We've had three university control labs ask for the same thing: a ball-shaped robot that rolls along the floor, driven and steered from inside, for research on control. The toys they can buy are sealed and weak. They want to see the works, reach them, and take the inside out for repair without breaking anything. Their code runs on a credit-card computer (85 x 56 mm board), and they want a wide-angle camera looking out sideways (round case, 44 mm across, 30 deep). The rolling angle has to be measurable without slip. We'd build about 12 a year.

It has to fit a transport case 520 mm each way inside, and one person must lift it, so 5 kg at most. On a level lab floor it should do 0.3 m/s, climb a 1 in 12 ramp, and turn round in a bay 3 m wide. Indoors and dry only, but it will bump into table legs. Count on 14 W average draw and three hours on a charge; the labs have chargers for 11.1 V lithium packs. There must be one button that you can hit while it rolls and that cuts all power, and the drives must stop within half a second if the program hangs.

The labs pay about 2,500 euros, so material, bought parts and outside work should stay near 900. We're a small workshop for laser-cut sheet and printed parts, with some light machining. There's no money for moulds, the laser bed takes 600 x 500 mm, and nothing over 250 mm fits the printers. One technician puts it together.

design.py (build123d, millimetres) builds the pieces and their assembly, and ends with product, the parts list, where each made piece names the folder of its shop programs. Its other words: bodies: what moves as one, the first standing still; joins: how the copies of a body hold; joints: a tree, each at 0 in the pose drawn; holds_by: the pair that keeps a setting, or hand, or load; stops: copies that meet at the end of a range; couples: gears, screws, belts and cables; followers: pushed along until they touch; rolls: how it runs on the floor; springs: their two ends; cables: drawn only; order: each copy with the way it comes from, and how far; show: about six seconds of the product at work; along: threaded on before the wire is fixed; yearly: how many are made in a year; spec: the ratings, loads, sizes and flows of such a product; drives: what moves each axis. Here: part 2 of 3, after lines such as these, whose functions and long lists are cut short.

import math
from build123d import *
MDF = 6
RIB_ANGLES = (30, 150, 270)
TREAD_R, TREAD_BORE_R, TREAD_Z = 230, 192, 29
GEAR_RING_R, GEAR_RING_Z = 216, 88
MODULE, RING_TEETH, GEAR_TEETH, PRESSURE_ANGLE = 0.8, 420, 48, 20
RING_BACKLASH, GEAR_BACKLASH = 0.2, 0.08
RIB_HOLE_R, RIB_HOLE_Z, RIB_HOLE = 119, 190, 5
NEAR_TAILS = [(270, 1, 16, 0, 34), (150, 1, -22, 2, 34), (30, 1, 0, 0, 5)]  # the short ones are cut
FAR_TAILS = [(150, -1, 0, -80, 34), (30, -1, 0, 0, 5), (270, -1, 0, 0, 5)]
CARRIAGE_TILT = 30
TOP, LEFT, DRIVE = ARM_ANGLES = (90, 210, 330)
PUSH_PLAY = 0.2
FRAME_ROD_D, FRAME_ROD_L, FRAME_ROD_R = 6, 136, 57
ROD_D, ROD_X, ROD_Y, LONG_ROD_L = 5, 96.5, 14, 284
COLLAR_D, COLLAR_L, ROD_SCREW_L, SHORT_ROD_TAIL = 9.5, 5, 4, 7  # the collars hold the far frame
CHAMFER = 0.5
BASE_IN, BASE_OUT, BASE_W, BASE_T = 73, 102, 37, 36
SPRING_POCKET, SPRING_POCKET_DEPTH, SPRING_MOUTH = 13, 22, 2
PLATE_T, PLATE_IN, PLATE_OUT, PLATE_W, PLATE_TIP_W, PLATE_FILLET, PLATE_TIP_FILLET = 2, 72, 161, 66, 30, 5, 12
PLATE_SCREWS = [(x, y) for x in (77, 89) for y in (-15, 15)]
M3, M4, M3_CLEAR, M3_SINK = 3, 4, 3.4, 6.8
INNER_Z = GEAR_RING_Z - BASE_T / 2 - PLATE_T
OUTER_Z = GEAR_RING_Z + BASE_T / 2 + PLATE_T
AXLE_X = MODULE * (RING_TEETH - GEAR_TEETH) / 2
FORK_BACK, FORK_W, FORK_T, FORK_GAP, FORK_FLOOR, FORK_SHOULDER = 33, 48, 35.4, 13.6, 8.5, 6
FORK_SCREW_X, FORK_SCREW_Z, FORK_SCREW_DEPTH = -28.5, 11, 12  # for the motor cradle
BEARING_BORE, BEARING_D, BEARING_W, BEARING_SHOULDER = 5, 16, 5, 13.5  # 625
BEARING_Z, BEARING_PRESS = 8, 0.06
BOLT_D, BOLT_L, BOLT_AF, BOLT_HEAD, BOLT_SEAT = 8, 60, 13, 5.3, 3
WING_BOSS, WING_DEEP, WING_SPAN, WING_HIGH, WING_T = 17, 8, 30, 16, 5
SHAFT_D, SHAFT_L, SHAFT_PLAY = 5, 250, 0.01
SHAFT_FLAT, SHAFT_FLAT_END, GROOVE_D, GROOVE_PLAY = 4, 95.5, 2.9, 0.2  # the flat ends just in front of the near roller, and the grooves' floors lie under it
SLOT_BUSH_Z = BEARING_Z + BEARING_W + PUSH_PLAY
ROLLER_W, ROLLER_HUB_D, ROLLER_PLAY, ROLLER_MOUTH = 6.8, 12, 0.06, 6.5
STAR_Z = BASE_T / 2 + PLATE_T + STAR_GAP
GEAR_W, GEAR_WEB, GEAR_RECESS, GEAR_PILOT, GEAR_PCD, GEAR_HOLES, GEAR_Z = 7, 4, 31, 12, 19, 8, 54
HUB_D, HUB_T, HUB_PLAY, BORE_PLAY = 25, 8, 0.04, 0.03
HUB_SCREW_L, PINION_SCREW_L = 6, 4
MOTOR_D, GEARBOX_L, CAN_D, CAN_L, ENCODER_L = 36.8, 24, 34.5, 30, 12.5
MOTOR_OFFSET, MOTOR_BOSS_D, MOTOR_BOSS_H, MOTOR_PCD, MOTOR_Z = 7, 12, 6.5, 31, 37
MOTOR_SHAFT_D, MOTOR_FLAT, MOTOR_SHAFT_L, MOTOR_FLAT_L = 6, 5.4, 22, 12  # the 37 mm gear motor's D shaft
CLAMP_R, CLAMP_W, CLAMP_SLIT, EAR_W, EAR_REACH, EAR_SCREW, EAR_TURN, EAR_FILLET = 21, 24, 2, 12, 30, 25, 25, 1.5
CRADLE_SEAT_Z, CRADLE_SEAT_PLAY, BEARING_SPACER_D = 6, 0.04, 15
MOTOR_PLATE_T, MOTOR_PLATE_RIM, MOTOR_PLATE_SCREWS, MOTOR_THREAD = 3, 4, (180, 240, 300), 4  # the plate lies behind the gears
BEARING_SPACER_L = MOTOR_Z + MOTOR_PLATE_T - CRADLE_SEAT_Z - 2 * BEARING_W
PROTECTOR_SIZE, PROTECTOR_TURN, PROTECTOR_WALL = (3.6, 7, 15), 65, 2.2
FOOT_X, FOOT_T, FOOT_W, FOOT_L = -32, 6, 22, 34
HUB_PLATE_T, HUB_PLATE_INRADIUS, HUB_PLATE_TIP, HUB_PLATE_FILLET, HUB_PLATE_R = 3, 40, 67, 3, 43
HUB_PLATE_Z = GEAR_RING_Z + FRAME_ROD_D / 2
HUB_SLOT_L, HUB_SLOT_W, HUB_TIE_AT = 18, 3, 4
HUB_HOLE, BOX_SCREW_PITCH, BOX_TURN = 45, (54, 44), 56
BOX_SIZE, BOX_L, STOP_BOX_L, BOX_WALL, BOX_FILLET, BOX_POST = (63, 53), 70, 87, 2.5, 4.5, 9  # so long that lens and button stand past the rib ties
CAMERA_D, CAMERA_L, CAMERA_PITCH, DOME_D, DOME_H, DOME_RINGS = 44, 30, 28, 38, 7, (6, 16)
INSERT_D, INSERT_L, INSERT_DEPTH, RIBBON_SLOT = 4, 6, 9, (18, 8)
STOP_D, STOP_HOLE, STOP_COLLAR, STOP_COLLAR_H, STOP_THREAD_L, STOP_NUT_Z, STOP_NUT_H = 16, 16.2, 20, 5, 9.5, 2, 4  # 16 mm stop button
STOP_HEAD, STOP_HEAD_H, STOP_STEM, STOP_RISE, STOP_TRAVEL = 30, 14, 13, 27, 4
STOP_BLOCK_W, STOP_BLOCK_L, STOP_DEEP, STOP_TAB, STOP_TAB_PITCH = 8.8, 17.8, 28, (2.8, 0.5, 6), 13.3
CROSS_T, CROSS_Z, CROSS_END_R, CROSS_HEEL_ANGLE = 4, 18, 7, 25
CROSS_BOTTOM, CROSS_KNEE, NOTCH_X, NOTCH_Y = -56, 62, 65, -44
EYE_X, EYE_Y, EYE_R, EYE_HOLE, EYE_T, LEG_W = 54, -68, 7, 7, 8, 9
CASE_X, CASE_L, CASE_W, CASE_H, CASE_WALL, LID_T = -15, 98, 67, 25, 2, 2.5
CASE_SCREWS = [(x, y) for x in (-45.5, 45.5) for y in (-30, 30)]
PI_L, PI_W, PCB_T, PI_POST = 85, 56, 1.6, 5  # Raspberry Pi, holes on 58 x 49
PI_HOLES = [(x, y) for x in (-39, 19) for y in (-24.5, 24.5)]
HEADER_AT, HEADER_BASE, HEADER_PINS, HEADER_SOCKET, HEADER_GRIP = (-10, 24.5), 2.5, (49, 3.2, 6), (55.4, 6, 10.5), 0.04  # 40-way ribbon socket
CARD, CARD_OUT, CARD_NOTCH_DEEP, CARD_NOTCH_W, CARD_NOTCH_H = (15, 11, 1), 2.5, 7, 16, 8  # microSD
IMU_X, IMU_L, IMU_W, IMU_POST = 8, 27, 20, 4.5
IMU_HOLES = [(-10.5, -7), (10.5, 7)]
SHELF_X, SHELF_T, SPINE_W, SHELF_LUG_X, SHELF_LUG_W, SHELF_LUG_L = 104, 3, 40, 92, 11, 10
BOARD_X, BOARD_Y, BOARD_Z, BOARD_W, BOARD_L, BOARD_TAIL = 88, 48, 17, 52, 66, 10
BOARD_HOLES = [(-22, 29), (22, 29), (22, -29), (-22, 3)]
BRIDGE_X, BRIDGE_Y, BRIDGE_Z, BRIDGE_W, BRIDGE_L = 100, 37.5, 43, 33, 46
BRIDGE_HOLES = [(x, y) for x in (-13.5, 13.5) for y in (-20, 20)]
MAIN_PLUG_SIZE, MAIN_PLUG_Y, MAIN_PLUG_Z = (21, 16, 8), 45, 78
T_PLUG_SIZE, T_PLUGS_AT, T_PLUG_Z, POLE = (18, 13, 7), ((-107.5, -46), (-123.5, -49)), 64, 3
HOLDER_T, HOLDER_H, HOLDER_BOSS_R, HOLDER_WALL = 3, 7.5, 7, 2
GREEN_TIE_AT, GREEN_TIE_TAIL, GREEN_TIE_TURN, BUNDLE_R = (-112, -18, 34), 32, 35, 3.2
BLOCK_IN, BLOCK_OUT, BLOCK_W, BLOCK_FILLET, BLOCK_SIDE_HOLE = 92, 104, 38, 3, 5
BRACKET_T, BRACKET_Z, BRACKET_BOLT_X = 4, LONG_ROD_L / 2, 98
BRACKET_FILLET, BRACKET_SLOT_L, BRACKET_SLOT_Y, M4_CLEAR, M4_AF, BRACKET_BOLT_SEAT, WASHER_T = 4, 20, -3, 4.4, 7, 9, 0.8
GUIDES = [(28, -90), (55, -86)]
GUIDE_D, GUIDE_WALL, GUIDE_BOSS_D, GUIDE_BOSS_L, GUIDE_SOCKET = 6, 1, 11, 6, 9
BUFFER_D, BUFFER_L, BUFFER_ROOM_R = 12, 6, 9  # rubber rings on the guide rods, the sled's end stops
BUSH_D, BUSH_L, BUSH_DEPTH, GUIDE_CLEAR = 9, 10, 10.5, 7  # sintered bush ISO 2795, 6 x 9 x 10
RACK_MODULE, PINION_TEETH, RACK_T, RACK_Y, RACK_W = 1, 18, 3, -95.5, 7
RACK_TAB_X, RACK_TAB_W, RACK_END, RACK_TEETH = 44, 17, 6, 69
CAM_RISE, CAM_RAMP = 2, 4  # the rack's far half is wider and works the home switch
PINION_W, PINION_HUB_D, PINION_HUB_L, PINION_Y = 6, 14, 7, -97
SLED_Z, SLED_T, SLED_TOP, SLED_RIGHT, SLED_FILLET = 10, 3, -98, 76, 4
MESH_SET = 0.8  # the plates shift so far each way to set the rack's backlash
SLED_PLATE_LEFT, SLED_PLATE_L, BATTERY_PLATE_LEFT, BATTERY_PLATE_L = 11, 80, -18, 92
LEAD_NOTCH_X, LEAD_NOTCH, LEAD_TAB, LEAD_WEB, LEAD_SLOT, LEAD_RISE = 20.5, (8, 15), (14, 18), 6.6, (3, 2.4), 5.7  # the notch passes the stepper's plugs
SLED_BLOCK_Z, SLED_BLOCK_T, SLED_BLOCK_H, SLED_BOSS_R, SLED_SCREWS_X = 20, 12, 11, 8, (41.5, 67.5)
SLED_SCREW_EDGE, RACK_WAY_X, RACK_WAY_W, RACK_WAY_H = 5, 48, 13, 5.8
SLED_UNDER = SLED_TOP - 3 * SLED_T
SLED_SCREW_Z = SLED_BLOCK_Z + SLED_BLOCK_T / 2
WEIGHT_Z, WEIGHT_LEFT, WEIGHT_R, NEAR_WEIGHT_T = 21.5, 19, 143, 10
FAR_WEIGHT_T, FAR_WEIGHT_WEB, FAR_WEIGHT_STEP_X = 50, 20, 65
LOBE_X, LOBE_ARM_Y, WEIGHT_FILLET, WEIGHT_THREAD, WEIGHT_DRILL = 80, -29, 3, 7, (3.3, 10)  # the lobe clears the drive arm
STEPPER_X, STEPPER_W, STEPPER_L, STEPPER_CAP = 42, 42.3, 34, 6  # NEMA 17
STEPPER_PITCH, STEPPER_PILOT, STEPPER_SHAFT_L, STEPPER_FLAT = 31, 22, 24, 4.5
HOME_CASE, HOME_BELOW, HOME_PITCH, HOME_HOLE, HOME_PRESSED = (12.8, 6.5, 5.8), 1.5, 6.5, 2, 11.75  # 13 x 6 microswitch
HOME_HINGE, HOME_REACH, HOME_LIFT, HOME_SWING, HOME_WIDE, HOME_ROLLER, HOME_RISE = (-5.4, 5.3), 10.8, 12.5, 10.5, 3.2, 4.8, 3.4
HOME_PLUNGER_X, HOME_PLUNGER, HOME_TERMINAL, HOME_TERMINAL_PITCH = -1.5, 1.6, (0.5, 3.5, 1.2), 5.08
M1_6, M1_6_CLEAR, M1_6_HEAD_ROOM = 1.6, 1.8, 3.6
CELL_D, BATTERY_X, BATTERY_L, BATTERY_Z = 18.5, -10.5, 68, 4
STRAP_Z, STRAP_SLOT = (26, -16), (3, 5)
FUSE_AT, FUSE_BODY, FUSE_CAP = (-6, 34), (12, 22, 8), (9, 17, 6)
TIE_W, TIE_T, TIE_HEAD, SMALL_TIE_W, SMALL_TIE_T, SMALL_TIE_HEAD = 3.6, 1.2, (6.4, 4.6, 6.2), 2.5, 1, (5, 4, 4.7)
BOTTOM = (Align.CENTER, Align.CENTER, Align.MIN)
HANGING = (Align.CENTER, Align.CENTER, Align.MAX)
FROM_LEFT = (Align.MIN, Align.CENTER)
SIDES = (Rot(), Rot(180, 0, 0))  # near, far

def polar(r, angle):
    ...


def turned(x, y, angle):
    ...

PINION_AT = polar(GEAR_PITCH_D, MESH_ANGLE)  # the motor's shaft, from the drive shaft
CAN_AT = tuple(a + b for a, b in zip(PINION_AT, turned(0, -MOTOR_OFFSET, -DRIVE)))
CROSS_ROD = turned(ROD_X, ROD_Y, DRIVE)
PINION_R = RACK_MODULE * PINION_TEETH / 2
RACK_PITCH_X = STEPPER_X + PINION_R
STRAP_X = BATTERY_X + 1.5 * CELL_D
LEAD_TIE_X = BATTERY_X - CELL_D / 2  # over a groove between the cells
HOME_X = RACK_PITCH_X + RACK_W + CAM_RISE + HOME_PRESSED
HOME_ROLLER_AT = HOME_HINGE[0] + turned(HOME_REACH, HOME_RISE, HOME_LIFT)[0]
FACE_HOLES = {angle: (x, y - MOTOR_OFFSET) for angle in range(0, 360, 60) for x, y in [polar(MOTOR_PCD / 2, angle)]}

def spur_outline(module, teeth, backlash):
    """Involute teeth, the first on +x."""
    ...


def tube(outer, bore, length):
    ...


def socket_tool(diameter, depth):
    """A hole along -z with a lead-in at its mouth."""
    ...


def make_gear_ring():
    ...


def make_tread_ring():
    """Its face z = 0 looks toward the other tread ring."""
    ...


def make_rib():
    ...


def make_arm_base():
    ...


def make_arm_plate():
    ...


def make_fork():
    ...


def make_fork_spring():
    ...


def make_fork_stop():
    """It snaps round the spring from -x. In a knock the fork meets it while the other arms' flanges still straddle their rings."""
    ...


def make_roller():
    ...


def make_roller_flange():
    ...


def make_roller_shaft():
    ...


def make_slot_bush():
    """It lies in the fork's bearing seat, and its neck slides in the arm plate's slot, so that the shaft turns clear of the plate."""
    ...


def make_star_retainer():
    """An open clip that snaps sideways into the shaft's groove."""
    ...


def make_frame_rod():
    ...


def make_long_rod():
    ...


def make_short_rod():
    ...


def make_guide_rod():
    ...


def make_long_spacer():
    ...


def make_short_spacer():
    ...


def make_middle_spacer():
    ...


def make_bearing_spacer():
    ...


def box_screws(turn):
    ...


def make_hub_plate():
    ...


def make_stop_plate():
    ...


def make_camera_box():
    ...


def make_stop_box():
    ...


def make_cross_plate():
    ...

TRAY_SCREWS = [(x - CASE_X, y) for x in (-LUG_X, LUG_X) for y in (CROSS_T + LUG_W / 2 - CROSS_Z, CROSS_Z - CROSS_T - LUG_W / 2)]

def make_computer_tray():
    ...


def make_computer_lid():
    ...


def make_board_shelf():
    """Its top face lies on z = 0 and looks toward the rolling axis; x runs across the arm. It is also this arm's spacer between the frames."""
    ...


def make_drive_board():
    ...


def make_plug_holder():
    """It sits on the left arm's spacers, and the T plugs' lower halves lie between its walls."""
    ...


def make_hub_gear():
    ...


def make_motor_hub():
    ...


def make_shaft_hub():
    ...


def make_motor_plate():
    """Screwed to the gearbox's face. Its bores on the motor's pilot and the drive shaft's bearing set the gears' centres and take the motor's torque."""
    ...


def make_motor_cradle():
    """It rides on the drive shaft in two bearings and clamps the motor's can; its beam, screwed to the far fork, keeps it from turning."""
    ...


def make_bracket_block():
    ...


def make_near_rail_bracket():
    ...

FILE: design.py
def make_far_rail_bracket():
    with BuildPart() as bracket:
        add(mirror(make_near_rail_bracket(), Plane.XY, mode=Mode.PRIVATE))
    return bracket.part


def rack_outline():
    """The blank; its pitch line is the y axis, and the teeth will point to -x."""
    with BuildSketch() as outline:
        with Locations((-RACK_MODULE, 0)):
            Rectangle(RACK_W + RACK_MODULE, 2 * BRACKET_Z, align=FROM_LEFT)
        Polygon((RACK_W, -HOME_ROLLER_AT - CAM_RAMP / 2), (RACK_W + CAM_RISE, CAM_RAMP / 2 - HOME_ROLLER_AT), (RACK_W + CAM_RISE, BRACKET_Z), (RACK_W, BRACKET_Z), align=None)
        for side in (-1, 1):
            with Locations((RACK_TAB_X - RACK_PITCH_X, side * (BRACKET_Z + (BRACKET_T - RACK_END) / 2))):
                Rectangle(RACK_TAB_W, RACK_END + BRACKET_T)
    return outline.sketch


def make_rack():
    slope, pitch = math.tan(math.radians(PRESSURE_ANGLE)), math.pi * RACK_MODULE
    half = lambda x: pitch / 4 + GEAR_BACKLASH / 2 - x * slope
    mouth, root = -1.25 * RACK_MODULE, 1.25 * RACK_MODULE
    with BuildPart() as rack:
        with BuildSketch():
            add(rack_outline())
            with GridLocations(0, pitch, 1, RACK_TEETH):
                Polygon((mouth, -half(mouth)), (root, -half(root)), (root, half(root)), (mouth, half(mouth)), align=None, mode=Mode.SUBTRACT)
        extrude(amount=RACK_T)
    return rack.part


def make_steering_pinion():
    with BuildPart() as pinion:
        with BuildSketch():
            add(spur_outline(RACK_MODULE, PINION_TEETH, GEAR_BACKLASH))
        extrude(amount=PINION_W)
        Cylinder(PINION_HUB_D / 2, PINION_W + PINION_HUB_L, align=BOTTOM)
        chamfer(pinion.edges().group_by(Axis.Z)[-1], CHAMFER)
        Hole((SHAFT_D + BORE_PLAY) / 2)
        with Locations(Pos(0, 0, PINION_W + PINION_HUB_L / 2) * Rot(0, 90, 0)):
            Cylinder(M3 / 2, PINION_HUB_D, align=BOTTOM, mode=Mode.SUBTRACT)
    return pinion.part


def make_sled_block():
    left, right = GUIDES[0][0] - SLED_BOSS_R, SLED_SCREWS_X[1] + SLED_SCREW_EDGE
    with BuildPart() as block:
        with BuildSketch():
            with Locations((left, SLED_TOP)):
                Rectangle(right - left, SLED_BLOCK_H, align=Align.MIN)
            with Locations(*GUIDES):
                Circle(SLED_BOSS_R)
            with Locations((RACK_WAY_X, SLED_TOP)):  # the rack passes here
                Rectangle(RACK_WAY_W, RACK_WAY_H, align=Align.MIN, mode=Mode.SUBTRACT)
            with Locations((left, SLED_TOP)):
                Rectangle(right - left, SLED_BOSS_R, align=(Align.MIN, Align.MAX), mode=Mode.SUBTRACT)
        extrude(amount=SLED_BLOCK_T)
        with Locations(*[(x, y, SLED_BLOCK_T) for x, y in GUIDES]):
            Hole(GUIDE_CLEAR / 2)
            add(socket_tool(BUSH_D + PUSH_PLAY, BUSH_DEPTH), mode=Mode.SUBTRACT)
        with Locations(*[Pos(x, SLED_TOP, SLED_BLOCK_T / 2) * Rot(90, 0, 0) for x in SLED_SCREWS_X]):
            Cylinder(M4_CLEAR / 2, SLED_BLOCK_H, align=HANGING, mode=Mode.SUBTRACT)
    return block.part


SLED_SCREWS = [(x, side * SLED_SCREW_Z) for side in (-1, 1) for x in SLED_SCREWS_X]
STEPPER_SCREWS = [(x, y) for x in (-STEPPER_PITCH / 2, STEPPER_PITCH / 2) for y in (-STEPPER_PITCH / 2, STEPPER_PITCH / 2)]
HOME_SCREWS = [(HOME_X, side * HOME_PITCH / 2) for side in (-1, 1)]


def sled_outline(left, length, home_hole):
    """y runs toward the far side."""
    with BuildSketch() as outline:
        with Locations((left, 0)):
            RectangleRounded(SLED_RIGHT - left, length, SLED_FILLET, align=FROM_LEFT)
        with Locations((STEPPER_X, 0)):
            Circle((STEPPER_PILOT + PUSH_PLAY) / 2, mode=Mode.SUBTRACT)
            with Locations(*STEPPER_SCREWS):
                Circle(M3_CLEAR / 2, mode=Mode.SUBTRACT)
        with Locations(*SLED_SCREWS):
            SlotCenterToCenter(2 * MESH_SET, M4_CLEAR, mode=Mode.SUBTRACT)
        with Locations(*HOME_SCREWS):
            Circle(home_hole / 2, mode=Mode.SUBTRACT)
        with Locations(*[(STRAP_X + TIE_T / 2, -z) for z in STRAP_Z]):
            Rectangle(*STRAP_SLOT, mode=Mode.SUBTRACT)
    return outline.sketch


def make_sled_plate():
    with BuildPart() as plate:
        with BuildSketch():
            add(sled_outline(SLED_PLATE_LEFT, SLED_PLATE_L, M1_6_CLEAR))
            with Locations((LEAD_NOTCH_X, 0)):
                RectangleRounded(LEAD_NOTCH_X, LEAD_NOTCH[1], 1, align=(Align.MAX, Align.CENTER), mode=Mode.SUBTRACT)
        extrude(amount=SLED_T)
    return plate.part


def make_battery_plate():
    with BuildPart() as plate:
        with BuildSketch():
            add(sled_outline(BATTERY_PLATE_LEFT, BATTERY_PLATE_L, M1_6_HEAD_ROOM))
            with Locations((LEAD_NOTCH_X, 0)):
                RectangleRounded(*LEAD_NOTCH, 1, align=(Align.MAX, Align.CENTER), mode=Mode.SUBTRACT)
            with Locations((LEAD_TIE_X, 0)):  # the travelling leads are tied to this tab
                RectangleRounded(*LEAD_TAB, SLED_FILLET)
                with GridLocations(0, LEAD_WEB + LEAD_SLOT[1], 1, 2):
                    Rectangle(*LEAD_SLOT, mode=Mode.SUBTRACT)
        extrude(amount=SLED_T)
    return plate.part


def weight_outline(stock=0):
    """In the carriage's coordinates; its rim clears the ribs with the sled at its stop. stock: what the blank has on the seat and the lobe's wall."""
    with BuildSketch() as outline:
        Circle(WEIGHT_R)
        with Locations((WEIGHT_LEFT, 0)):
            Rectangle(WEIGHT_R, 2 * WEIGHT_R, align=FROM_LEFT, mode=Mode.INTERSECT)
        with Locations(Rot(0, 0, DRIVE) * Pos(0, LOBE_ARM_Y)):
            Rectangle(2 * WEIGHT_R, 2 * WEIGHT_R, align=(Align.CENTER, Align.MIN), mode=Mode.SUBTRACT)
        with Locations((LOBE_X - stock, SLED_UNDER + stock)):
            Rectangle(WEIGHT_R, WEIGHT_R, align=(Align.MAX, Align.MIN), mode=Mode.SUBTRACT)
        fillet(outline.vertices().filter_by(lambda v: math.hypot(v.X, v.Y) > WEIGHT_R - 1), WEIGHT_FILLET)
    return outline.sketch


def steering_weight(thick, screw_z):
    with BuildPart() as weight:
        extrude(weight_outline(), amount=thick)
        with Locations(*[Pos(x, SLED_UNDER, screw_z) * Rot(-90, 0, 0) for x in SLED_SCREWS_X]):
            Cylinder(M4 / 2, WEIGHT_THREAD, align=HANGING, mode=Mode.SUBTRACT)
            Cylinder(WEIGHT_DRILL[0] / 2, WEIGHT_DRILL[1], align=HANGING, mode=Mode.SUBTRACT)
    return weight.part


NEAR_WEIGHT_SCREW_Z, FAR_WEIGHT_SCREW_Z = SLED_SCREW_Z - WEIGHT_Z, WEIGHT_Z + FAR_WEIGHT_WEB - SLED_SCREW_Z


def make_near_steering_weight():
    return steering_weight(NEAR_WEIGHT_T, NEAR_WEIGHT_SCREW_Z)


def make_far_steering_weight():
    """The heavier one, against the motor and boards on the near side. Its lobe runs on beside the stepper."""
    with BuildPart() as weight:
        add(steering_weight(FAR_WEIGHT_T, FAR_WEIGHT_SCREW_Z))
        with Locations((FAR_WEIGHT_STEP_X, 0, FAR_WEIGHT_WEB)):
            Box(WEIGHT_R, 2 * WEIGHT_R, FAR_WEIGHT_T, align=(Align.MAX, Align.CENTER, Align.MIN), mode=Mode.SUBTRACT)
    return weight.part


# Bought parts

def make_tapping_screw(d, length, slotted=False):
    head, high = 1.9 * d, 0.83 * d
    with BuildPart() as screw:
        Cylinder(head / 2, high, align=BOTTOM)
        fillet(screw.edges().group_by(Axis.Z)[-1], 0.5 * high)
        with Locations((0, 0, high)):
            for turn in (0,) if slotted else (0, 90):
                Box(head if slotted else d, 0.27 * d, 0.4 * high, rotation=(0, 0, turn), align=HANGING, mode=Mode.SUBTRACT)
        Cylinder(d / 2, length - 0.8 * d, align=HANGING)
        with Locations((0, 0, -length)):
            Cone(0.1 * d, d / 2, 0.8 * d, align=BOTTOM)
    return screw.part


def make_m3_screw(length, kind):
    """ISO 4762 cap, ISO 7380 button or ISO 10642 countersunk screw."""
    top = {"cap": 3, "button": 1.65}.get(kind, 0)
    with BuildPart() as screw:
        Cylinder(M3 / 2, length, align=HANGING)
        chamfer(screw.edges().group_by(Axis.Z)[0], 0.35)
        if top:
            Cylinder(2.75 if kind == "cap" else 2.85, top, align=BOTTOM)
            fillet(screw.edges().group_by(Axis.Z)[-1], 0.3 if kind == "cap" else 1.4)
        if kind == "countersunk":
            Cone(1.5, 3.36, 1.86, align=HANGING)
        with BuildSketch(Plane.XY.offset(top)):
            RegularPolygon((2.5 if kind == "cap" else 2) / 2, 6, major_radius=False)
        extrude(amount=-1.3, mode=Mode.SUBTRACT)
    return screw.part


def make_cap_screw(d, length, head, key):
    with BuildPart() as screw:
        Cylinder(d / 2, length, align=HANGING)
        chamfer(screw.edges().group_by(Axis.Z)[0], d / 10)
        Cylinder(head / 2, d, align=BOTTOM)
        fillet(screw.edges().group_by(Axis.Z)[-1], d / 10)
        with BuildSketch(Plane.XY.offset(d)):
            RegularPolygon(key / 2, 6, major_radius=False)
        extrude(amount=-d / 2, mode=Mode.SUBTRACT)
    return screw.part


def make_set_screw(d, length):
    with BuildPart() as screw:
        Cylinder(d / 2, length, align=HANGING)
        chamfer(screw.edges().group_by(Axis.Z)[0], 0.12 * d)
        with BuildSketch():
            RegularPolygon(d / 4, 6, major_radius=False)
        extrude(amount=-d / 2, mode=Mode.SUBTRACT)
    return screw.part


def make_hex_bolt(d, length, across, high):
    with BuildPart() as bolt:
        with BuildSketch():
            RegularPolygon(across / 2, 6, major_radius=False)
        extrude(amount=high)
        Cylinder(d / 2, length, align=HANGING)
        chamfer(bolt.edges().group_by(Axis.Z)[0], d / 10)
    return bolt.part


def make_lock_nut(d, across, high):
    with BuildPart() as nut:
        with BuildSketch():
            RegularPolygon(across / 2, 6, major_radius=False)
        extrude(amount=0.8 * d)
        Cylinder(0.47 * across, high, align=BOTTOM)  # the collar with the nylon ring
        fillet(nut.edges().group_by(Axis.Z)[-1], 0.15 * d)
        Hole(d / 2)
    return nut.part


def make_nut(d, across, high):
    with BuildPart() as nut:
        with BuildSketch():
            RegularPolygon(across / 2, 6, major_radius=False)
            Circle(d / 2, mode=Mode.SUBTRACT)
        extrude(amount=high)
    return nut.part


def make_insert(length):
    with BuildPart() as insert:
        Cylinder(INSERT_D / 2, length, align=HANGING)
        Hole(M3 / 2)
    return insert.part


def make_rod_collar():
    with BuildPart() as collar:
        add(tube(COLLAR_D, ROD_D + 0.1, COLLAR_L))
        chamfer(collar.edges().filter_by(GeomType.CIRCLE), 0.3)
        with Locations(Pos(0, 0, COLLAR_L / 2) * Rot(0, 90, 0)):
            Cylinder(M3 / 2, COLLAR_D, align=BOTTOM, mode=Mode.SUBTRACT)
    return collar.part


def make_wing_nut():
    with BuildPart() as nut:
        with BuildSketch(Plane.XZ) as wings:
            half = [(WING_BOSS / 2 - 2, 1), (WING_SPAN / 2, WING_DEEP), (WING_SPAN / 2, WING_HIGH), (WING_BOSS / 2 - 1, WING_HIGH), (BOLT_D / 2 + 0.6, WING_DEEP - 1)]
            Polygon(*half, *[(-x, y) for x, y in half[::-1]], align=None)
            fillet(wings.vertices().filter_by(lambda v: v.Y >= WING_DEEP), 2.5)
        extrude(amount=WING_T / 2, both=True)
        Cone(WING_BOSS / 2, WING_BOSS / 2 - 1.5, WING_DEEP, align=BOTTOM)
        Hole(BOLT_D / 2)
    return nut.part


def make_bearing_outer_ring():
    with BuildPart() as ring:
        add(tube(BEARING_D, 8.7, BEARING_W))
        for z in (0, BEARING_W):
            with Locations((0, 0, z)):
                Cylinder(BEARING_SHOULDER / 2, 0.6, mode=Mode.SUBTRACT)
    return ring.part


def make_bearing_inner_ring():
    return tube(8.5, BEARING_BORE, BEARING_W)


def make_gear_motor():
    end = -GEARBOX_L - CAN_L
    with BuildPart() as motor:
        with Locations((0, -MOTOR_OFFSET)):
            Cylinder(MOTOR_D / 2 - 0.3, GEARBOX_L, align=HANGING)
            for z, length in ((0, 3), (-3.5, 7), (-11, GEARBOX_L - 11)):
                with Locations((0, 0, z)):
                    Cylinder(MOTOR_D / 2, length, align=HANGING)
            Cylinder(CAN_D / 2, -end, align=HANGING)
            with PolarLocations(MOTOR_PCD / 2, 6):
                Hole(M3 / 2, MOTOR_THREAD)
            with PolarLocations(MOTOR_PCD / 2, 3, 30):  # the gearbox's own screws
                Hole(2.3, 1)
                Cylinder(1.9, 1.2, align=HANGING)
            with Locations((0, 0, end)):
                Cylinder(CAN_D / 2 - 1, 4, align=HANGING)  # encoder board
                Cylinder(7, ENCODER_L, align=HANGING)  # its magnet
                with Locations((0, 11)):
                    Box(15, 6, 10, align=HANGING)  # plug for six wires
        Cylinder(MOTOR_BOSS_D / 2, MOTOR_BOSS_H, align=BOTTOM)
        Cylinder(MOTOR_SHAFT_D / 2 + 0.03, 2 * MOTOR_BOSS_H, mode=Mode.SUBTRACT)
    return motor.part


def make_motor_protector():
    with BuildPart() as protector:
        Box(*PROTECTOR_SIZE, align=(Align.MIN, Align.CENTER, Align.MIN))
        fillet(protector.edges().filter_by(Axis.Z), 1)
    return protector.part


def make_motor_shaft(d, over_flat, low, high, flat_l):
    with BuildPart() as shaft:
        with Locations((0, 0, low)):
            Cylinder(d / 2, high - low, align=BOTTOM)
        chamfer(shaft.edges().group_by(Axis.Z)[-1], 0.4)
        with Locations((over_flat - d / 2, 0, high)):
            Box(d, d, flat_l, align=(Align.MIN, Align.CENTER, Align.MAX), mode=Mode.SUBTRACT)
    return shaft.part


def make_stepper():
    with BuildPart() as motor:
        Box(STEPPER_W, STEPPER_W, STEPPER_L + STEPPER_CAP, align=HANGING)
        chamfer(motor.edges().filter_by(Axis.Z), 4.5)
        for z in (8, STEPPER_L - 9, STEPPER_L):  # seams of end caps and encoder cover
            with BuildSketch(Plane.XY.offset(-z)):
                Rectangle(STEPPER_W, STEPPER_W)
                Rectangle(STEPPER_W - 0.8, STEPPER_W - 0.8, mode=Mode.SUBTRACT)
            extrude(amount=0.5, mode=Mode.SUBTRACT)
        with Locations(*STEPPER_SCREWS):
            Hole(M3 / 2, 4.5)
        Cylinder(STEPPER_PILOT / 2, 2, align=BOTTOM)
        Cylinder(SHAFT_D / 2 + 0.03, 14, mode=Mode.SUBTRACT)
        with Locations((-STEPPER_W / 2, 0, 2 - STEPPER_L)):
            Box(6, 10, 6)  # outlet of the leads for windings and encoder
    return motor.part


def make_battery():
    with BuildPart() as pack:
        with BuildSketch():
            for across, deep in ((2 * CELL_D, 2 * CELL_D - 4), (3 * CELL_D - 4, CELL_D)):  # shrink sleeve
                Rectangle(across, deep)
            with GridLocations(CELL_D, CELL_D, 3, 2):
                Circle(CELL_D / 2)
        extrude(amount=BATTERY_L / 2, both=True)
        chamfer(pack.edges().group_by(Axis.Z)[0] + pack.edges().group_by(Axis.Z)[-1], 1)
    return pack.part


def make_battery_fuse():
    """A mini blade fuse under the cap of its in-line holder; the wires run along y."""
    with BuildPart() as holder:
        Box(*FUSE_BODY, align=BOTTOM)
        fillet(holder.edges().filter_by(Axis.Z), 2)
        with Locations((0, 0, FUSE_BODY[2])):
            Box(*FUSE_CAP, align=BOTTOM)
        fillet(holder.edges().group_by(Axis.Z)[-1], 1.5)
    return holder.part


def make_home_switch():
    """Its origin is midway between the screws; the lever lies at +y and is hinged at -x."""
    thick = HOME_CASE[2]
    with BuildPart() as case:
        with Locations((0, -HOME_BELOW)):
            Box(*HOME_CASE, align=(Align.CENTER, Align.MIN, Align.MIN))
        chamfer(case.edges().filter_by(Axis.Z), 0.4)
        with GridLocations(HOME_PITCH, 0, 2, 1):
            Hole(HOME_HOLE / 2)
        with Locations((*HOME_HINGE, thick / 2)):
            Cylinder(0.65, HOME_WIDE + 0.2, mode=Mode.SUBTRACT)
        with Locations((HOME_PLUNGER_X, HOME_CASE[1] - HOME_BELOW, thick / 2)):  # the plunger's guide
            Box(HOME_PLUNGER + 0.9, 2.8, HOME_PLUNGER + 0.1, align=(Align.CENTER, Align.MAX, Align.CENTER), mode=Mode.SUBTRACT)
    return case.part


def make_home_terminals():
    with BuildPart() as terminals:
        with Locations((0, -HOME_BELOW, HOME_CASE[2] / 2)), GridLocations(HOME_TERMINAL_PITCH, 0, 3, 1):
            Box(*HOME_TERMINAL, align=(Align.CENTER, Align.MAX, Align.CENTER))
    return terminals.part


def make_home_lever():
    with BuildPart() as lever:
        with Locations(Pos(*HOME_HINGE, HOME_CASE[2] / 2) * Rot(0, 0, HOME_LIFT)):
            Cylinder(0.6, HOME_WIDE)
            Box(HOME_REACH, 0.3, HOME_WIDE, align=(Align.MIN, Align.CENTER, Align.CENTER))
            with Locations(*[(HOME_REACH, 0, side * (HOME_WIDE / 2 - 0.2)) for side in (-1, 1)]):  # the roller's ears
                Box(2, HOME_RISE + 0.8, 0.4, align=(Align.CENTER, Align.MIN, Align.CENTER))
            with Locations((HOME_REACH, HOME_RISE)):
                Cylinder(HOME_ROLLER / 2, HOME_WIDE - 0.6)
                Cylinder(0.6, HOME_WIDE + 0.4)
        with Locations(Pos(HOME_PLUNGER_X, HOME_CASE[1] - HOME_BELOW - 1, HOME_CASE[2] / 2) * Rot(-90, 0, 0)):
            Cylinder(HOME_PLUNGER / 2, 2.06, align=BOTTOM)
    return lever.part


def make_stop_body():
    with BuildPart() as body:
        Cylinder(STOP_COLLAR / 2, STOP_COLLAR_H, align=BOTTOM)
        fillet(body.edges().group_by(Axis.Z)[-1], 1.2)
        Cylinder(STOP_D / 2, STOP_THREAD_L, align=HANGING)
        with Locations((0, 0, STOP_COLLAR_H)):
            Hole(STOP_STEM / 2 + 0.15, STOP_TRAVEL + 1)
    return body.part


def make_stop_head():
    with BuildPart() as head:
        with Locations((0, 0, STOP_RISE)):
            Cylinder(STOP_HEAD / 2, STOP_HEAD_H, align=HANGING)
            fillet(head.edges().group_by(Axis.Z)[-1], STOP_HEAD_H / 2)
            fillet(head.edges().group_by(Axis.Z)[0], 1.5)
            Cylinder(STOP_STEM / 2, STOP_RISE - STOP_COLLAR_H + 1, align=HANGING)
    return head.part


def make_stop_nut():
    with BuildPart() as nut:
        with Locations((0, 0, -STOP_NUT_Z)):
            Cylinder(STOP_COLLAR / 2, STOP_NUT_H, align=HANGING)
        Hole(STOP_D / 2)
        with PolarLocations(STOP_COLLAR / 2, 12):
            Hole(1)
    return nut.part


def make_stop_contacts():
    with BuildPart() as contacts:
        with Locations((0, 0, -STOP_THREAD_L)):
            Box(STOP_COLLAR, STOP_COLLAR, 6, align=HANGING)  # coupling on the body's end
            fillet(contacts.edges().filter_by(Axis.Z), 2)
            with GridLocations(STOP_BLOCK_W, 0, 2, 1):
                Box(STOP_BLOCK_W - 0.3, STOP_BLOCK_L, STOP_DEEP - STOP_THREAD_L, align=HANGING)
        with Locations((0, 0, -STOP_DEEP)), GridLocations(STOP_BLOCK_W, STOP_TAB_PITCH, 2, 2):
            Box(*STOP_TAB, align=HANGING)
    return contacts.part


def make_header_socket():
    """Pressed on the ribbon, which leaves it sideways under the lid."""
    with BuildPart() as socket:
        Box(*HEADER_SOCKET, align=BOTTOM)
        chamfer(socket.edges().group_by(Axis.Z)[-1], CHAMFER)
        length, width, height = HEADER_PINS
        Box(length, width - HEADER_GRIP, height, align=BOTTOM, mode=Mode.SUBTRACT)
    return socket.part


def make_computer():
    with BuildPart() as pi:
        with BuildSketch():
            RectangleRounded(PI_L, PI_W, 3)
            with Locations(*PI_HOLES):
                Circle(1.35, mode=Mode.SUBTRACT)
        extrude(amount=PCB_T)
        for x, y, length, width, height in ((36, 19, 17, 13, 15.5), (36, 1, 17, 13, 15.5), (34, -17.5, 21, 16, 13.5),  # USB, network
                                            (*HEADER_AT, 51, 5, HEADER_BASE), (-15, 3, 14, 14, 1.5), (-10.5, -23, 15, 11, 6), (2.5, -16.5, 4, 22, 5.5)):  # header, processor, HDMI, camera
            with Locations((x, y, PCB_T)):
                Box(length, width, height, align=BOTTOM)
        with Locations((*HEADER_AT, PCB_T + HEADER_BASE)):
            Box(*HEADER_PINS, align=BOTTOM)
        with Locations((-PI_L / 2 - CARD_OUT, 0)):  # the memory card in its holder
            Box(*CARD, align=(Align.MIN, Align.CENTER, Align.MAX))
    return pi.part


def module(length, width, holes, parts):
    with BuildPart() as board:
        with BuildSketch():
            RectangleRounded(length, width, 1.5)
            with Locations(*holes):
                Circle(1.25, mode=Mode.SUBTRACT)
        extrude(amount=PCB_T)
        for x, y, along, across, height in parts:
            with Locations((x, y, PCB_T)):
                if across:
                    Box(along, across, height, align=BOTTOM)
                else:
                    Cylinder(along / 2, height, align=BOTTOM)
    return board.part


def make_inertial_sensor():
    return module(IMU_L, IMU_W, IMU_HOLES, [(0, 0, 5, 4, 1.2), (-3, 7, 10, 4, 3)])


def make_motor_bridge():
    return module(BRIDGE_W, BRIDGE_L, BRIDGE_HOLES, [(-5, -16, 8, 0, 8), (5, -16, 8, 0, 8), (12, -4, 8, 20, 8), (-4, 2, 14, 14, 3), (0, 19, 10, 5, 6)])

def make_camera():
    with BuildPart() as camera:
        Cylinder(CAMERA_D / 2, CAMERA_L, align=BOTTOM)
        chamfer(camera.edges().group_by(Axis.Z)[-1], 1)
        with GridLocations(CAMERA_PITCH, 0, 2, 1):
            Cylinder(M3 / 2, 7, align=BOTTOM, mode=Mode.SUBTRACT)
    return camera.part


def make_camera_lens():
    with BuildPart() as lens:
        with BuildSketch(Plane.XZ):
            with BuildLine():
                Polyline((0, DOME_H), (0, 0), (DOME_D / 2, 0))
                TangentArc((0, DOME_H), (DOME_D / 2, 0), tangent=(1, 0))
            make_face()
        revolve(axis=Axis.Z)
        ball = (DOME_D ** 2 / 4 + DOME_H ** 2) / (2 * DOME_H)
        for r in DOME_RINGS:  # seams of the front glass and its bezel
            with Locations((0, 0, DOME_H - ball + math.sqrt(ball ** 2 - r ** 2))):
                Torus(r, 0.4, mode=Mode.SUBTRACT)
    return lens.part


def make_plug(length, width, thick, ribs):
    """A mated pair of two-pole battery plugs; the wires run along x."""
    with BuildPart() as plug:
        Box(length, width, thick)
        chamfer(plug.edges().filter_by(Axis.X).group_by(Axis.Y)[0], thick / 4)
        with Locations((0, 0, -thick / 2), (0, 0, thick / 2)), GridLocations(2.4, 0, ribs, 1):
            Box(1, width, 0.8, mode=Mode.SUBTRACT)
    return plug.part


def strap(inside, width, thick):
    """A cable tie's band, drawn tight round an outline."""
    with BuildPart() as band:
        with BuildSketch():
            add(inside)
            offset(amount=thick)
            add(inside, mode=Mode.SUBTRACT)
        extrude(amount=width / 2, both=True)
    return band.part


def make_hub_tie():
    """Round a frame rod and the hub plate's corner; x points outward and y toward the plate."""
    r, reach = FRAME_ROD_D / 2, HUB_PLATE_TIP - FRAME_ROD_R
    with BuildSketch() as inside:
        with BuildLine():
            Polyline(polar(r, -50), (reach, r), (reach, r + HUB_PLATE_T), (-r, r + HUB_PLATE_T), (-r, 0))
            CenterArc((0, 0), r, 180, 130)
        make_face()
    with BuildPart() as tie:
        add(strap(inside.sketch, SMALL_TIE_W, SMALL_TIE_T))
        with Locations((reach - 2, r + HUB_PLATE_T)):
            Box(*SMALL_TIE_HEAD, align=(Align.CENTER, Align.MIN, Align.CENTER))
    return tie.part


def make_battery_strap():
    """Its origin is the middle of the upper left cell."""
    r, top = CELL_D / 2, CELL_D / 2 + 3 * SLED_T
    with BuildSketch() as inside:
        with BuildLine():
            Polyline(polar(r, 130), (BATTERY_PLATE_LEFT - BATTERY_X + CELL_D - 0.5, r + SLED_T + 0.4), (SLED_PLATE_LEFT - BATTERY_X + CELL_D, top), (2 * CELL_D + r, top), (2 * CELL_D + r, -CELL_D))
            CenterArc((2 * CELL_D, -CELL_D), r, 0, -90)
            Line((2 * CELL_D, -CELL_D - r), (0, -CELL_D - r))
            CenterArc((0, -CELL_D), r, 270, -90)
            Line((-r, -CELL_D), (-r, 0))
            CenterArc((0, 0), r, 180, -50)
        make_face()
    with BuildPart() as tie:
        add(strap(inside.sketch, TIE_W, TIE_T))
        with Locations((1.5 * CELL_D, -CELL_D - r)):
            Box(*TIE_HEAD, align=(Align.CENTER, Align.MAX, Align.CENTER))
    return tie.part


def make_lead_tie(radius, drop=0, tail=0):
    """Round a bundle of leads or a cable eye, and on round a plate's web if it drops below them; its head is at +y."""
    with BuildSketch() as inside:
        Circle(radius)
        if drop:
            Rectangle(2 * radius, drop, align=(Align.CENTER, Align.MAX))
    with BuildPart() as tie:
        add(strap(inside.sketch, SMALL_TIE_W, SMALL_TIE_T))
        with Locations((0, radius)):
            Box(*SMALL_TIE_HEAD, align=(Align.CENTER, Align.MIN, Align.CENTER))
            if tail:
                Box(SMALL_TIE_T, tail, SMALL_TIE_W, align=(Align.CENTER, Align.MIN, Align.CENTER))
    return tie.part


def make_rib_tie(tails):
    """Long cable ties through the three rib tips; tails: the rib, the side of it, the lean, the heading and the length of each free end."""
    reach, r = MDF / 2 + 1, RIB_HOLE_R - (RIB_HOLE / 2 - 0.7) + 0.1
    with BuildSketch() as inside:
        Polygon(*[turned(r, side * reach, angle) for angle in RIB_ANGLES for side in (-1, 1)], align=None)
    with BuildPart() as tie:
        add(strap(inside.sketch, TIE_W - 0.6, TIE_T))
        for angle, side, lean, heading, length in tails:
            with Locations(Rot(0, 0, angle) * Pos(r + 1, side * (MDF / 2 + 2.5))):
                Box(*TIE_HEAD)
                Box(length, TIE_T, TIE_W, rotation=(0, -lean, heading), align=(Align.MIN, Align.CENTER, Align.CENTER))
    return tie.part


# Places

CAGE = Pos(0, 0, TREAD_R) * Rot(90, 0, 0)
CARRIAGE = CAGE * Rot(0, 0, -CARRIAGE_TILT)
ARM = {angle: CARRIAGE * Rot(0, 0, angle) for angle in ARM_ANGLES}
AXLE = {angle: ARM[angle] * Pos(AXLE_X, 0, 0) for angle in ARM_ANGLES}
CORNERS = [ARM[angle] * side * Pos(0, 0, GEAR_RING_Z) for angle in ARM_ANGLES for side in SIDES]
FORKS = [corner * Pos(AXLE_X, 0, 0) for corner in CORNERS]
PLATES = [corner * side * Pos(0, 0, BASE_T / 2) for corner in CORNERS for side in SIDES]
CHEEKS = [fork * side for fork in FORKS for side in SIDES]
BEARINGS = [cheek * Pos(0, 0, BEARING_Z) for cheek in CHEEKS] + [AXLE[DRIVE] * Pos(0, 0, CRADLE_SEAT_Z + z) for z in (0, BEARING_W + BEARING_SPACER_L)]
COLLARS = [ARM[angle] * Pos(ROD_X, y, -OUTER_Z - COLLAR_L) for angle in (TOP, LEFT) for y in (-ROD_Y, ROD_Y)]
FRAME_RODS = [CARRIAGE * Pos(0, 0, z) * Rot(0, 0, angle + 60) * Pos(FRAME_ROD_R, 0, 0) for z in (GEAR_RING_Z, -GEAR_RING_Z) for angle in ARM_ANGLES]
HUB_PLATES = [CARRIAGE * side * Pos(0, 0, HUB_PLATE_Z) for side in (Rot(), Rot(0, 180, 0))]
OUTWARD, INWARD, UPRIGHT = Rot(0, 90, 0) * Rot(0, 0, 90), Rot(0, -90, 0) * Rot(0, 0, 90), Rot(-90, 0, 0)
BOX_END = HUB_PLATES[0] * Rot(0, 0, BOX_TURN) * Pos(0, 0, HUB_PLATE_T + BOX_L)  # the camera's seat
STOP_END = HUB_PLATES[1] * Rot(0, 0, -BOX_TURN) * Pos(0, 0, HUB_PLATE_T + STOP_BOX_L)
BOX, STOP_BOX = BOX_END * Rot(180, 0, 0), STOP_END * Rot(180, 0, 0)  # both open toward the carriage
STOP = STOP_END * Rot(0, 0, -90)
BOX_SCREWS = [plate * Pos(x, y, HUB_PLATE_T) * Rot(180, 0, 0) for plate, turn in zip(HUB_PLATES, (BOX_TURN, -BOX_TURN)) for x, y in box_screws(turn)]
CROSS_PLATES = [CARRIAGE * side * Pos(0, 0, -CROSS_Z) for side in (Rot(0, 180, 0), Rot())]
CASE = CARRIAGE * Pos(CASE_X, NOTCH_Y, 0) * UPRIGHT
IMU = CASE * Pos(IMU_X, 0, CASE_H - IMU_POST) * Rot(0, 180, 0)
ON_SHELF = Location(Plane((0, 0, 0), x_dir=(0, 1, 0), z_dir=(-1, 0, 0)))
BOARD = ARM[DRIVE] * Pos(BOARD_X, BOARD_Y, BOARD_Z) * ON_SHELF
BRIDGE = ARM[DRIVE] * Pos(BRIDGE_X, BRIDGE_Y, BRIDGE_Z) * ON_SHELF
MOTOR = AXLE[DRIVE] * Pos(*PINION_AT, MOTOR_Z) * Rot(0, 0, -DRIVE)
MOTOR_TURN = Rot(0, 0, 180 / GEAR_TEETH + 30)  # a gap faces the other gear's tooth
GEARS = [AXLE[DRIVE] * Pos(0, 0, GEAR_Z), MOTOR * MOTOR_TURN * Pos(0, 0, GEAR_Z - MOTOR_Z)]
EAR = AXLE[DRIVE] * Pos(*CAN_AT) * Rot(0, 0, EAR_TURN) * Pos(0, EAR_SCREW)
PROTECTOR = AXLE[DRIVE] * Pos(*CAN_AT, -CLAMP_W / 2) * Rot(0, 0, PROTECTOR_TURN) * Pos(CAN_D / 2, 0, 0)
BLOCKS = [ARM[DRIVE] * side * Pos(0, 0, OUTER_Z) for side in SIDES]
BLOCK_RODS = [block * Pos(ROD_X, y, (BRACKET_Z - OUTER_Z) / 2) for block in BLOCKS for y in (-ROD_Y, ROD_Y)]
BRACKET_BOLTS = [ARM[DRIVE] * side * Pos(BRACKET_BOLT_X, 0, BRACKET_Z) for side in SIDES]
SLED_MIDDLE = CARRIAGE * Pos(0, 0, SLED_Z)
SLED = SLED_MIDDLE * Pos(0, SLED_UNDER, 0) * UPRIGHT
STEPPER = SLED * Pos(STEPPER_X, 0, 0)
STEPPER_SHAFT = STEPPER * Rot(0, 0, math.degrees(SLED_Z / PINION_R))
PINION = STEPPER_SHAFT * Pos(0, 0, PINION_Y - SLED_UNDER)
SLED_BLOCKS = [SLED_MIDDLE * Pos(0, 0, z) for z in (SLED_BLOCK_Z, -SLED_BLOCK_Z - SLED_BLOCK_T)]
HOME = SLED_MIDDLE * Location(Plane((HOME_X, SLED_TOP + HOME_CASE[2], 0), x_dir=(0, 0, 1), z_dir=(0, -1, 0)))
BATTERY = SLED_MIDDLE * Pos(BATTERY_X, SLED_UNDER - CELL_D, BATTERY_Z)
FUSE = SLED * Pos(*FUSE_AT, SLED_T)
LEAD_TIE = SLED_MIDDLE * Pos(LEAD_TIE_X, SLED_UNDER + LEAD_RISE, 0)
MAIN_PLUG = ARM[DRIVE] * Pos(SHELF_X, MAIN_PLUG_Y, MAIN_PLUG_Z) * Rot(0, 0, 90)
T_PLUGS = [CARRIAGE * Pos(x, y, T_PLUG_Z) * Rot(0, 0, 90) * side for (x, y), side in zip(T_PLUGS_AT, SIDES)]  # the charge socket lies turned over; plus is on the square side of both
GREEN_TIE = CARRIAGE * Pos(*GREEN_TIE_AT)

if __name__ == "__main__":
    gear_ring, tread_ring, rib = make_gear_ring(), make_tread_ring(), make_rib()
    arm_base, arm_plate, fork, spring = make_arm_base(), make_arm_plate(), make_fork(), make_fork_spring()
    roller, flange, shaft, star, slot_bush = make_roller(), make_roller_flange(), make_roller_shaft(), make_star_retainer(), make_slot_bush()
    frame_rod, long_rod, short_rod, guide_rod = make_frame_rod(), make_long_rod(), make_short_rod(), make_guide_rod()
    long_spacer, short_spacer, middle_spacer = make_long_spacer(), make_short_spacer(), make_middle_spacer()
    fork_stop, cross_plate, hub_gear, hub_tie = make_fork_stop(), make_cross_plate(), make_hub_gear(), make_hub_tie()
    bracket_block, sled_block, sled_plate, battery_strap = make_bracket_block(), make_sled_block(), make_sled_plate(), make_battery_strap()
    outer_ring, inner_ring, wing_nut = make_bearing_outer_ring(), make_bearing_inner_ring(), make_wing_nut()
    fork_bolt, bracket_bolt = make_hex_bolt(BOLT_D, BOLT_L, BOLT_AF, BOLT_HEAD), make_hex_bolt(M4, 20, M4_AF, 2.8)
    plate_screw, long_screw, small_screw = make_tapping_screw(2.9, 9.5, slotted=True), make_tapping_screw(2.9, 16), make_tapping_screw(2.2, 6.5)
    cap_screw, button_screw, sunk_screw, hub_screw = make_m3_screw(8, "cap"), make_m3_screw(12, "button"), make_m3_screw(10, "countersunk"), make_set_screw(M4, HUB_SCREW_L)
    insert, bush, washer, m4_nut = make_insert(INSERT_L), tube(BUSH_D, GUIDE_D, BUSH_L), tube(9, 4.3, WASHER_T), make_lock_nut(M4, M4_AF, 5)
    collar, rod_screw, block_insert = make_rod_collar(), make_set_screw(M3, ROD_SCREW_L), make_insert(ROD_SCREW_L)
    motor_screw, weight_screw, switch_screw, switch_nut = make_m3_screw(6, "cap"), make_cap_screw(M4, 25, 7, 3), make_cap_screw(M1_6, 16, 3, 1.5), make_nut(M1_6, 3.2, 1.3)
    t_plug, eye_tie, buffer = make_plug(*T_PLUG_SIZE, 5), make_lead_tie(EYE_R), tube(BUFFER_D, GUIDE_D, BUFFER_L)
    assembly = Compound(children=[
        *[corner * arm_base for corner in CORNERS],  # Arm base
        *[place * arm_plate for place in PLATES],  # Arm plate
        *[place * Pos(x, y, PLATE_T) * Rot(0, 0, 50) * plate_screw for place in PLATES for x, y in PLATE_SCREWS],  # Plate screw
        *[place * Rot(90, 0, 0) * frame_rod for place in FRAME_RODS],  # Frame rod
        *[ARM[TOP] * Pos(ROD_X, y, -SHORT_ROD_TAIL / 2) * short_rod for y in (-ROD_Y, ROD_Y)],  # Short rod
        *[ARM[angle] * Pos(ROD_X, y, 0) * long_rod for angle in (LEFT, DRIVE) for y in (-ROD_Y, ROD_Y)],  # Long rod
        *[CARRIAGE * Pos(x, y, 0) * guide_rod for x, y in GUIDES],  # Guide rod
        *[place * collar for place in COLLARS],  # Rod collar
        *[place * Pos(ROD_D / 2 + ROD_SCREW_L, 0, COLLAR_L / 2) * OUTWARD * rod_screw for place in COLLARS],  # Rod set screw
        *[place * Pos(ROD_D / 2 + ROD_SCREW_L, 0, 0) * OUTWARD * rod_screw for place in BLOCK_RODS],  # Rod set screw
        *[place * Pos(BLOCK_OUT - ROD_X, 0, 0) * OUTWARD * block_insert for place in BLOCK_RODS],  # Block insert
        *[ARM[angle] * Pos(ROD_X, y, -INNER_Z) * long_spacer for angle, y in ((TOP, -ROD_Y), (TOP, ROD_Y), (LEFT, ROD_Y))],  # Long spacer
        *[ARM[LEFT] * Pos(ROD_X, -ROD_Y, z) * short_spacer for z in (CROSS_Z, -INNER_Z)],  # Short spacer
        *[CARRIAGE * Pos(side * CROSS_ROD[0], CROSS_ROD[1], CROSS_T - CROSS_Z) * middle_spacer for side in (-1, 1)],  # Middle spacer
        HUB_PLATES[0] * make_hub_plate(),  # Hub plate-1
        HUB_PLATES[1] * make_stop_plate(),  # Stop plate-1
        *[place * Pos(0, -HUB_TIE_AT, 0) * Rot(90, 0, 0) * hub_tie for place in FRAME_RODS[:3]],  # Red hub tie
        *[place * Pos(0, HUB_TIE_AT, 0) * Rot(-90, 0, 0) * hub_tie for place in FRAME_RODS[3:]],  # Yellow hub tie
        BOX * make_camera_box(),  # Camera box-1
        BOX_END * make_camera(),  # Camera-1
        BOX_END * Pos(0, 0, CAMERA_L) * make_camera_lens(),  # Camera lens-1
        STOP_BOX * make_stop_box(),  # Stop box-1
        STOP * make_stop_body(),  # Stop button body-1
        STOP * make_stop_head(),  # Stop button head-1
        STOP * Pos(0, 0, STOP_NUT_Z - BOX_WALL) * make_stop_nut(),  # Stop button nut-1
        STOP * make_stop_contacts(),  # Stop button contacts-1
        *[place * insert for place in BOX_SCREWS],  # Insert
        *[place * Pos(0, 0, HUB_PLATE_T) * sunk_screw for place in BOX_SCREWS],  # Hub plate screw
        *[place * cross_plate for place in CROSS_PLATES],  # Cross plate
        *[place * Pos(EYE_X, EYE_Y, (CROSS_T + EYE_T) / 2) * Rot(0, 0, 90) * eye_tie for place in CROSS_PLATES],  # Eye tie
        CASE * make_computer_tray(),  # Computer tray-1
        CASE * Pos(0, 0, CASE_H) * make_computer_lid(),  # Computer lid-1
        CASE * Pos(0, 0, CASE_WALL + PI_POST) * make_computer(),  # Computer-1
        CASE * Pos(*HEADER_AT, CASE_WALL + PI_POST + PCB_T + HEADER_BASE) * make_header_socket(),  # Header socket-1
        IMU * make_inertial_sensor(),  # Inertial sensor-1
        ARM[DRIVE] * Pos(SHELF_X, 0, 0) * ON_SHELF * make_board_shelf(),  # Board shelf-1
        BOARD * make_drive_board(),  # Drive board-1
        BRIDGE * make_motor_bridge(),  # Motor bridge-1
        *[CASE * Pos(x, y, CASE_WALL) * plate_screw for x, y in TRAY_SCREWS],  # Plate screw
        *[CASE * Pos(x, y, CASE_H + LID_T) * plate_screw for x, y in CASE_SCREWS],  # Plate screw
        *[BOARD * Pos(x, y, PCB_T) * plate_screw for x, y in BOARD_HOLES],  # Plate screw
        *[CASE * Pos(x, y, CASE_WALL + PI_POST + PCB_T) * small_screw for x, y in PI_HOLES],  # Board screw
        *[IMU * Pos(-x, y, PCB_T) * small_screw for x, y in IMU_HOLES],  # Board screw
        *[BRIDGE * Pos(x, y, PCB_T) * small_screw for x, y in BRIDGE_HOLES],  # Board screw
        MAIN_PLUG * make_plug(*MAIN_PLUG_SIZE, 1),  # Main plug-1
        *[place * t_plug for place in T_PLUGS],  # T plug
        CARRIAGE * Pos(0, 0, T_PLUG_Z - T_PLUG_SIZE[2] / 2 - HOLDER_T) * make_plug_holder(),  # Plug holder-1
        GREEN_TIE * Rot(0, 0, GREEN_TIE_TURN - 90) * make_lead_tie(BUNDLE_R, tail=GREEN_TIE_TAIL),  # Green lead tie-1
        *[place * fork for place in FORKS],  # Fork
        *[place * Pos(BOLT_SEAT - FORK_BACK, 0, 0) * OUTWARD * fork_bolt for place in FORKS],  # Fork bolt
        *[corner * Pos(BASE_IN, 0, 0) * INWARD * wing_nut for corner in CORNERS],  # Wing nut
        *[corner * Pos(BASE_OUT - SPRING_POCKET_DEPTH, 0, 0) * OUTWARD * spring for corner in CORNERS],  # Fork spring
        *[corner * Pos(BASE_OUT, 0, 0) * OUTWARD * fork_stop for corner in CORNERS],  # Fork stop
        *[place * outer_ring for place in BEARINGS],  # Bearing outer ring
        *[place * inner_ring for place in BEARINGS],  # Bearing inner ring
        AXLE[DRIVE] * Pos(0, 0, CRADLE_SEAT_Z + BEARING_W) * make_bearing_spacer(),  # Bearing spacer-1
        *[cheek * Pos(0, 0, SLOT_BUSH_Z) * slot_bush for cheek in CHEEKS],  # Slot bush
        *[AXLE[angle] * shaft for angle in ARM_ANGLES],  # Roller shaft
        *[place * roller for place in FORKS],  # Roller
        *[cheek * Pos(0, 0, ROLLER_W / 2) * flange for cheek in CHEEKS],  # Roller flange
        FORKS[0] * Pos(0, 0, STAR_Z) * star,  # Red star retainer-1
        *[place * Pos(0, 0, STAR_Z) * star for place in FORKS[1:]],  # Star retainer
        AXLE[DRIVE] * make_motor_cradle(),  # Motor cradle-1
        *[AXLE[DRIVE] * Pos(FORK_SCREW_X, FORK_W / 2 + FOOT_T, z - GEAR_RING_Z) * UPRIGHT * long_screw for z in (-FORK_SCREW_Z, FORK_SCREW_Z)],  # Long screw
        EAR * Pos(EAR_W / 2, 0, 0) * OUTWARD * make_m3_screw(20, "cap"),  # Clamp screw-1
        EAR * Pos(-EAR_W / 2, 0, 0) * INWARD * make_lock_nut(M3, 5.5, 4),  # Clamp nut-1
        MOTOR * make_gear_motor(),  # Gear motor-1
        MOTOR * make_motor_plate(),  # Motor plate-1
        *[MOTOR * Pos(*FACE_HOLES[angle], MOTOR_PLATE_T) * motor_screw for angle in MOTOR_PLATE_SCREWS],  # Motor screw
        PROTECTOR * make_motor_protector(),  # Motor protector-1
        MOTOR * MOTOR_TURN * make_motor_shaft(MOTOR_SHAFT_D, MOTOR_FLAT, 0.1 - MOTOR_BOSS_H, MOTOR_SHAFT_L, MOTOR_FLAT_L),  # Gear motor shaft-1
        GEARS[0] * make_shaft_hub(),  # Shaft hub-1
        GEARS[1] * make_motor_hub(),  # Motor hub-1
        *[place * hub_gear for place in GEARS],  # Hub gear
        *[place * Pos(*polar(GEAR_PCD / 2, 45 + 90 * k), GEAR_WEB) * cap_screw for place in GEARS for k in range(4)],  # Cap screw
        *[BOX * Pos(x, 0, BOX_WALL) * cap_screw for x in (-CAMERA_PITCH / 2, CAMERA_PITCH / 2)],  # Cap screw
        GEARS[0] * Pos(SHAFT_FLAT - SHAFT_D / 2 + HUB_SCREW_L, 0, -HUB_T / 2) * OUTWARD * hub_screw,  # Hub set screw-1
        GEARS[1] * Pos(MOTOR_FLAT - MOTOR_SHAFT_D / 2 + HUB_SCREW_L, 0, -HUB_T / 2) * OUTWARD * hub_screw,  # Hub set screw-2
        PINION * Pos(STEPPER_FLAT - SHAFT_D / 2 + PINION_SCREW_L, 0, PINION_W + PINION_HUB_L / 2) * OUTWARD * make_set_screw(M3, PINION_SCREW_L),  # Pinion set screw-1
        *[place * bracket_block for place in BLOCKS],  # Bracket block
        CARRIAGE * Pos(0, 0, BRACKET_Z) * make_near_rail_bracket(),  # Near rail bracket-1
        CARRIAGE * Pos(0, 0, -BRACKET_Z) * make_far_rail_bracket(),  # Far rail bracket-1
        *[CARRIAGE * Pos(x, y) * side * Pos(0, 0, BRACKET_Z - GUIDE_BOSS_L - BUFFER_L) * buffer for side in SIDES for x, y in GUIDES],  # Sled buffer
        *[place * Pos(0, 0, -BRACKET_BOLT_SEAT) * Rot(180, 0, 0) * Rot(0, 0, 30) * bracket_bolt for place in BRACKET_BOLTS],  # Bracket bolt
        *[place * Pos(0, 0, BRACKET_T) * washer for place in BRACKET_BOLTS],  # Bracket washer
        *[place * Pos(0, 0, BRACKET_T + WASHER_T) * m4_nut for place in BRACKET_BOLTS],  # Bracket nut
        CARRIAGE * Pos(RACK_PITCH_X, RACK_Y, 0) * UPRIGHT * make_rack(),  # Rack-1
        SLED * make_battery_plate(),  # Battery plate-1
        *[SLED * Pos(0, 0, k * SLED_T) * sled_plate for k in (1, 2)],  # Sled plate
        *[place * sled_block for place in SLED_BLOCKS],  # Sled block
        *[place * Pos(x, y, SLED_BLOCK_T - BUSH_DEPTH) * bush for place in SLED_BLOCKS for x, y in GUIDES],  # Sled bush
        SLED_MIDDLE * Pos(0, 0, WEIGHT_Z) * make_near_steering_weight(),  # Near steering weight-1
        SLED_MIDDLE * Pos(0, 0, -WEIGHT_Z - FAR_WEIGHT_WEB) * make_far_steering_weight(),  # Far steering weight-1
        *[SLED * Pos(x, y, 3 * SLED_T + SLED_BLOCK_H) * weight_screw for x, y in SLED_SCREWS],  # Weight screw
        HOME * make_home_switch(),  # Home switch-1
        HOME * make_home_terminals(),  # Home switch terminals-1
        HOME * make_home_lever(),  # Home switch lever-1
        *[SLED * Pos(x, y, SLED_T) * Rot(180, 0, 0) * switch_screw for x, y in HOME_SCREWS],  # Switch screw
        *[SLED * Pos(x, y, 3 * SLED_T + HOME_CASE[2]) * switch_nut for x, y in HOME_SCREWS],  # Switch nut
        STEPPER * make_stepper(),  # Stepper-1
        STEPPER_SHAFT * make_motor_shaft(SHAFT_D, STEPPER_FLAT, -6.9, STEPPER_SHAFT_L, 15),  # Stepper shaft-1
        *[STEPPER * Pos(x, y, 3 * SLED_T) * button_screw for x, y in STEPPER_SCREWS],  # Stepper screw
        PINION * make_steering_pinion(),  # Steering pinion-1
        BATTERY * make_battery(),  # Battery-1
        *[BATTERY * Pos(-CELL_D, CELL_D / 2, z - BATTERY_Z) * battery_strap for z in STRAP_Z],  # Battery strap
        FUSE * make_battery_fuse(),  # Battery fuse-1
        LEAD_TIE * Rot(0, 90, 0) * make_lead_tie(LEAD_WEB / 2, drop=LEAD_RISE),  # Sled lead tie-1
        *[CAGE * Rot(0, 0, RIB_ANGLES[0]) * Pos(0, 0, z - MDF / 2) * gear_ring for z in (GEAR_RING_Z, -GEAR_RING_Z)],  # Gear ring
        *[CAGE * Rot(0, 0, RIB_ANGLES[0]) * side * Pos(0, 0, TREAD_Z - MDF / 2) * tread_ring for side in SIDES],  # Tread ring
        *[CAGE * Rot(0, 0, angle) * Rot(90, 0, 0) * Pos(0, 0, -MDF / 2) * rib for angle in RIB_ANGLES],  # Rib
        CAGE * Pos(0, 0, RIB_HOLE_Z) * make_rib_tie(NEAR_TAILS),  # Near rib tie-1
        CAGE * Pos(0, 0, -RIB_HOLE_Z) * make_rib_tie(FAR_TAILS),  # Far rib tie-1
    ])


def point(place, x=0, y=0, z=0):
    return [round(v, 3) for v in (place * Pos(x, y, z)).position]


def way(place, x=0, y=0, z=0):
    return [round(b - a, 5) for a, b in zip(place.position, (place * Pos(x, y, z)).position)]
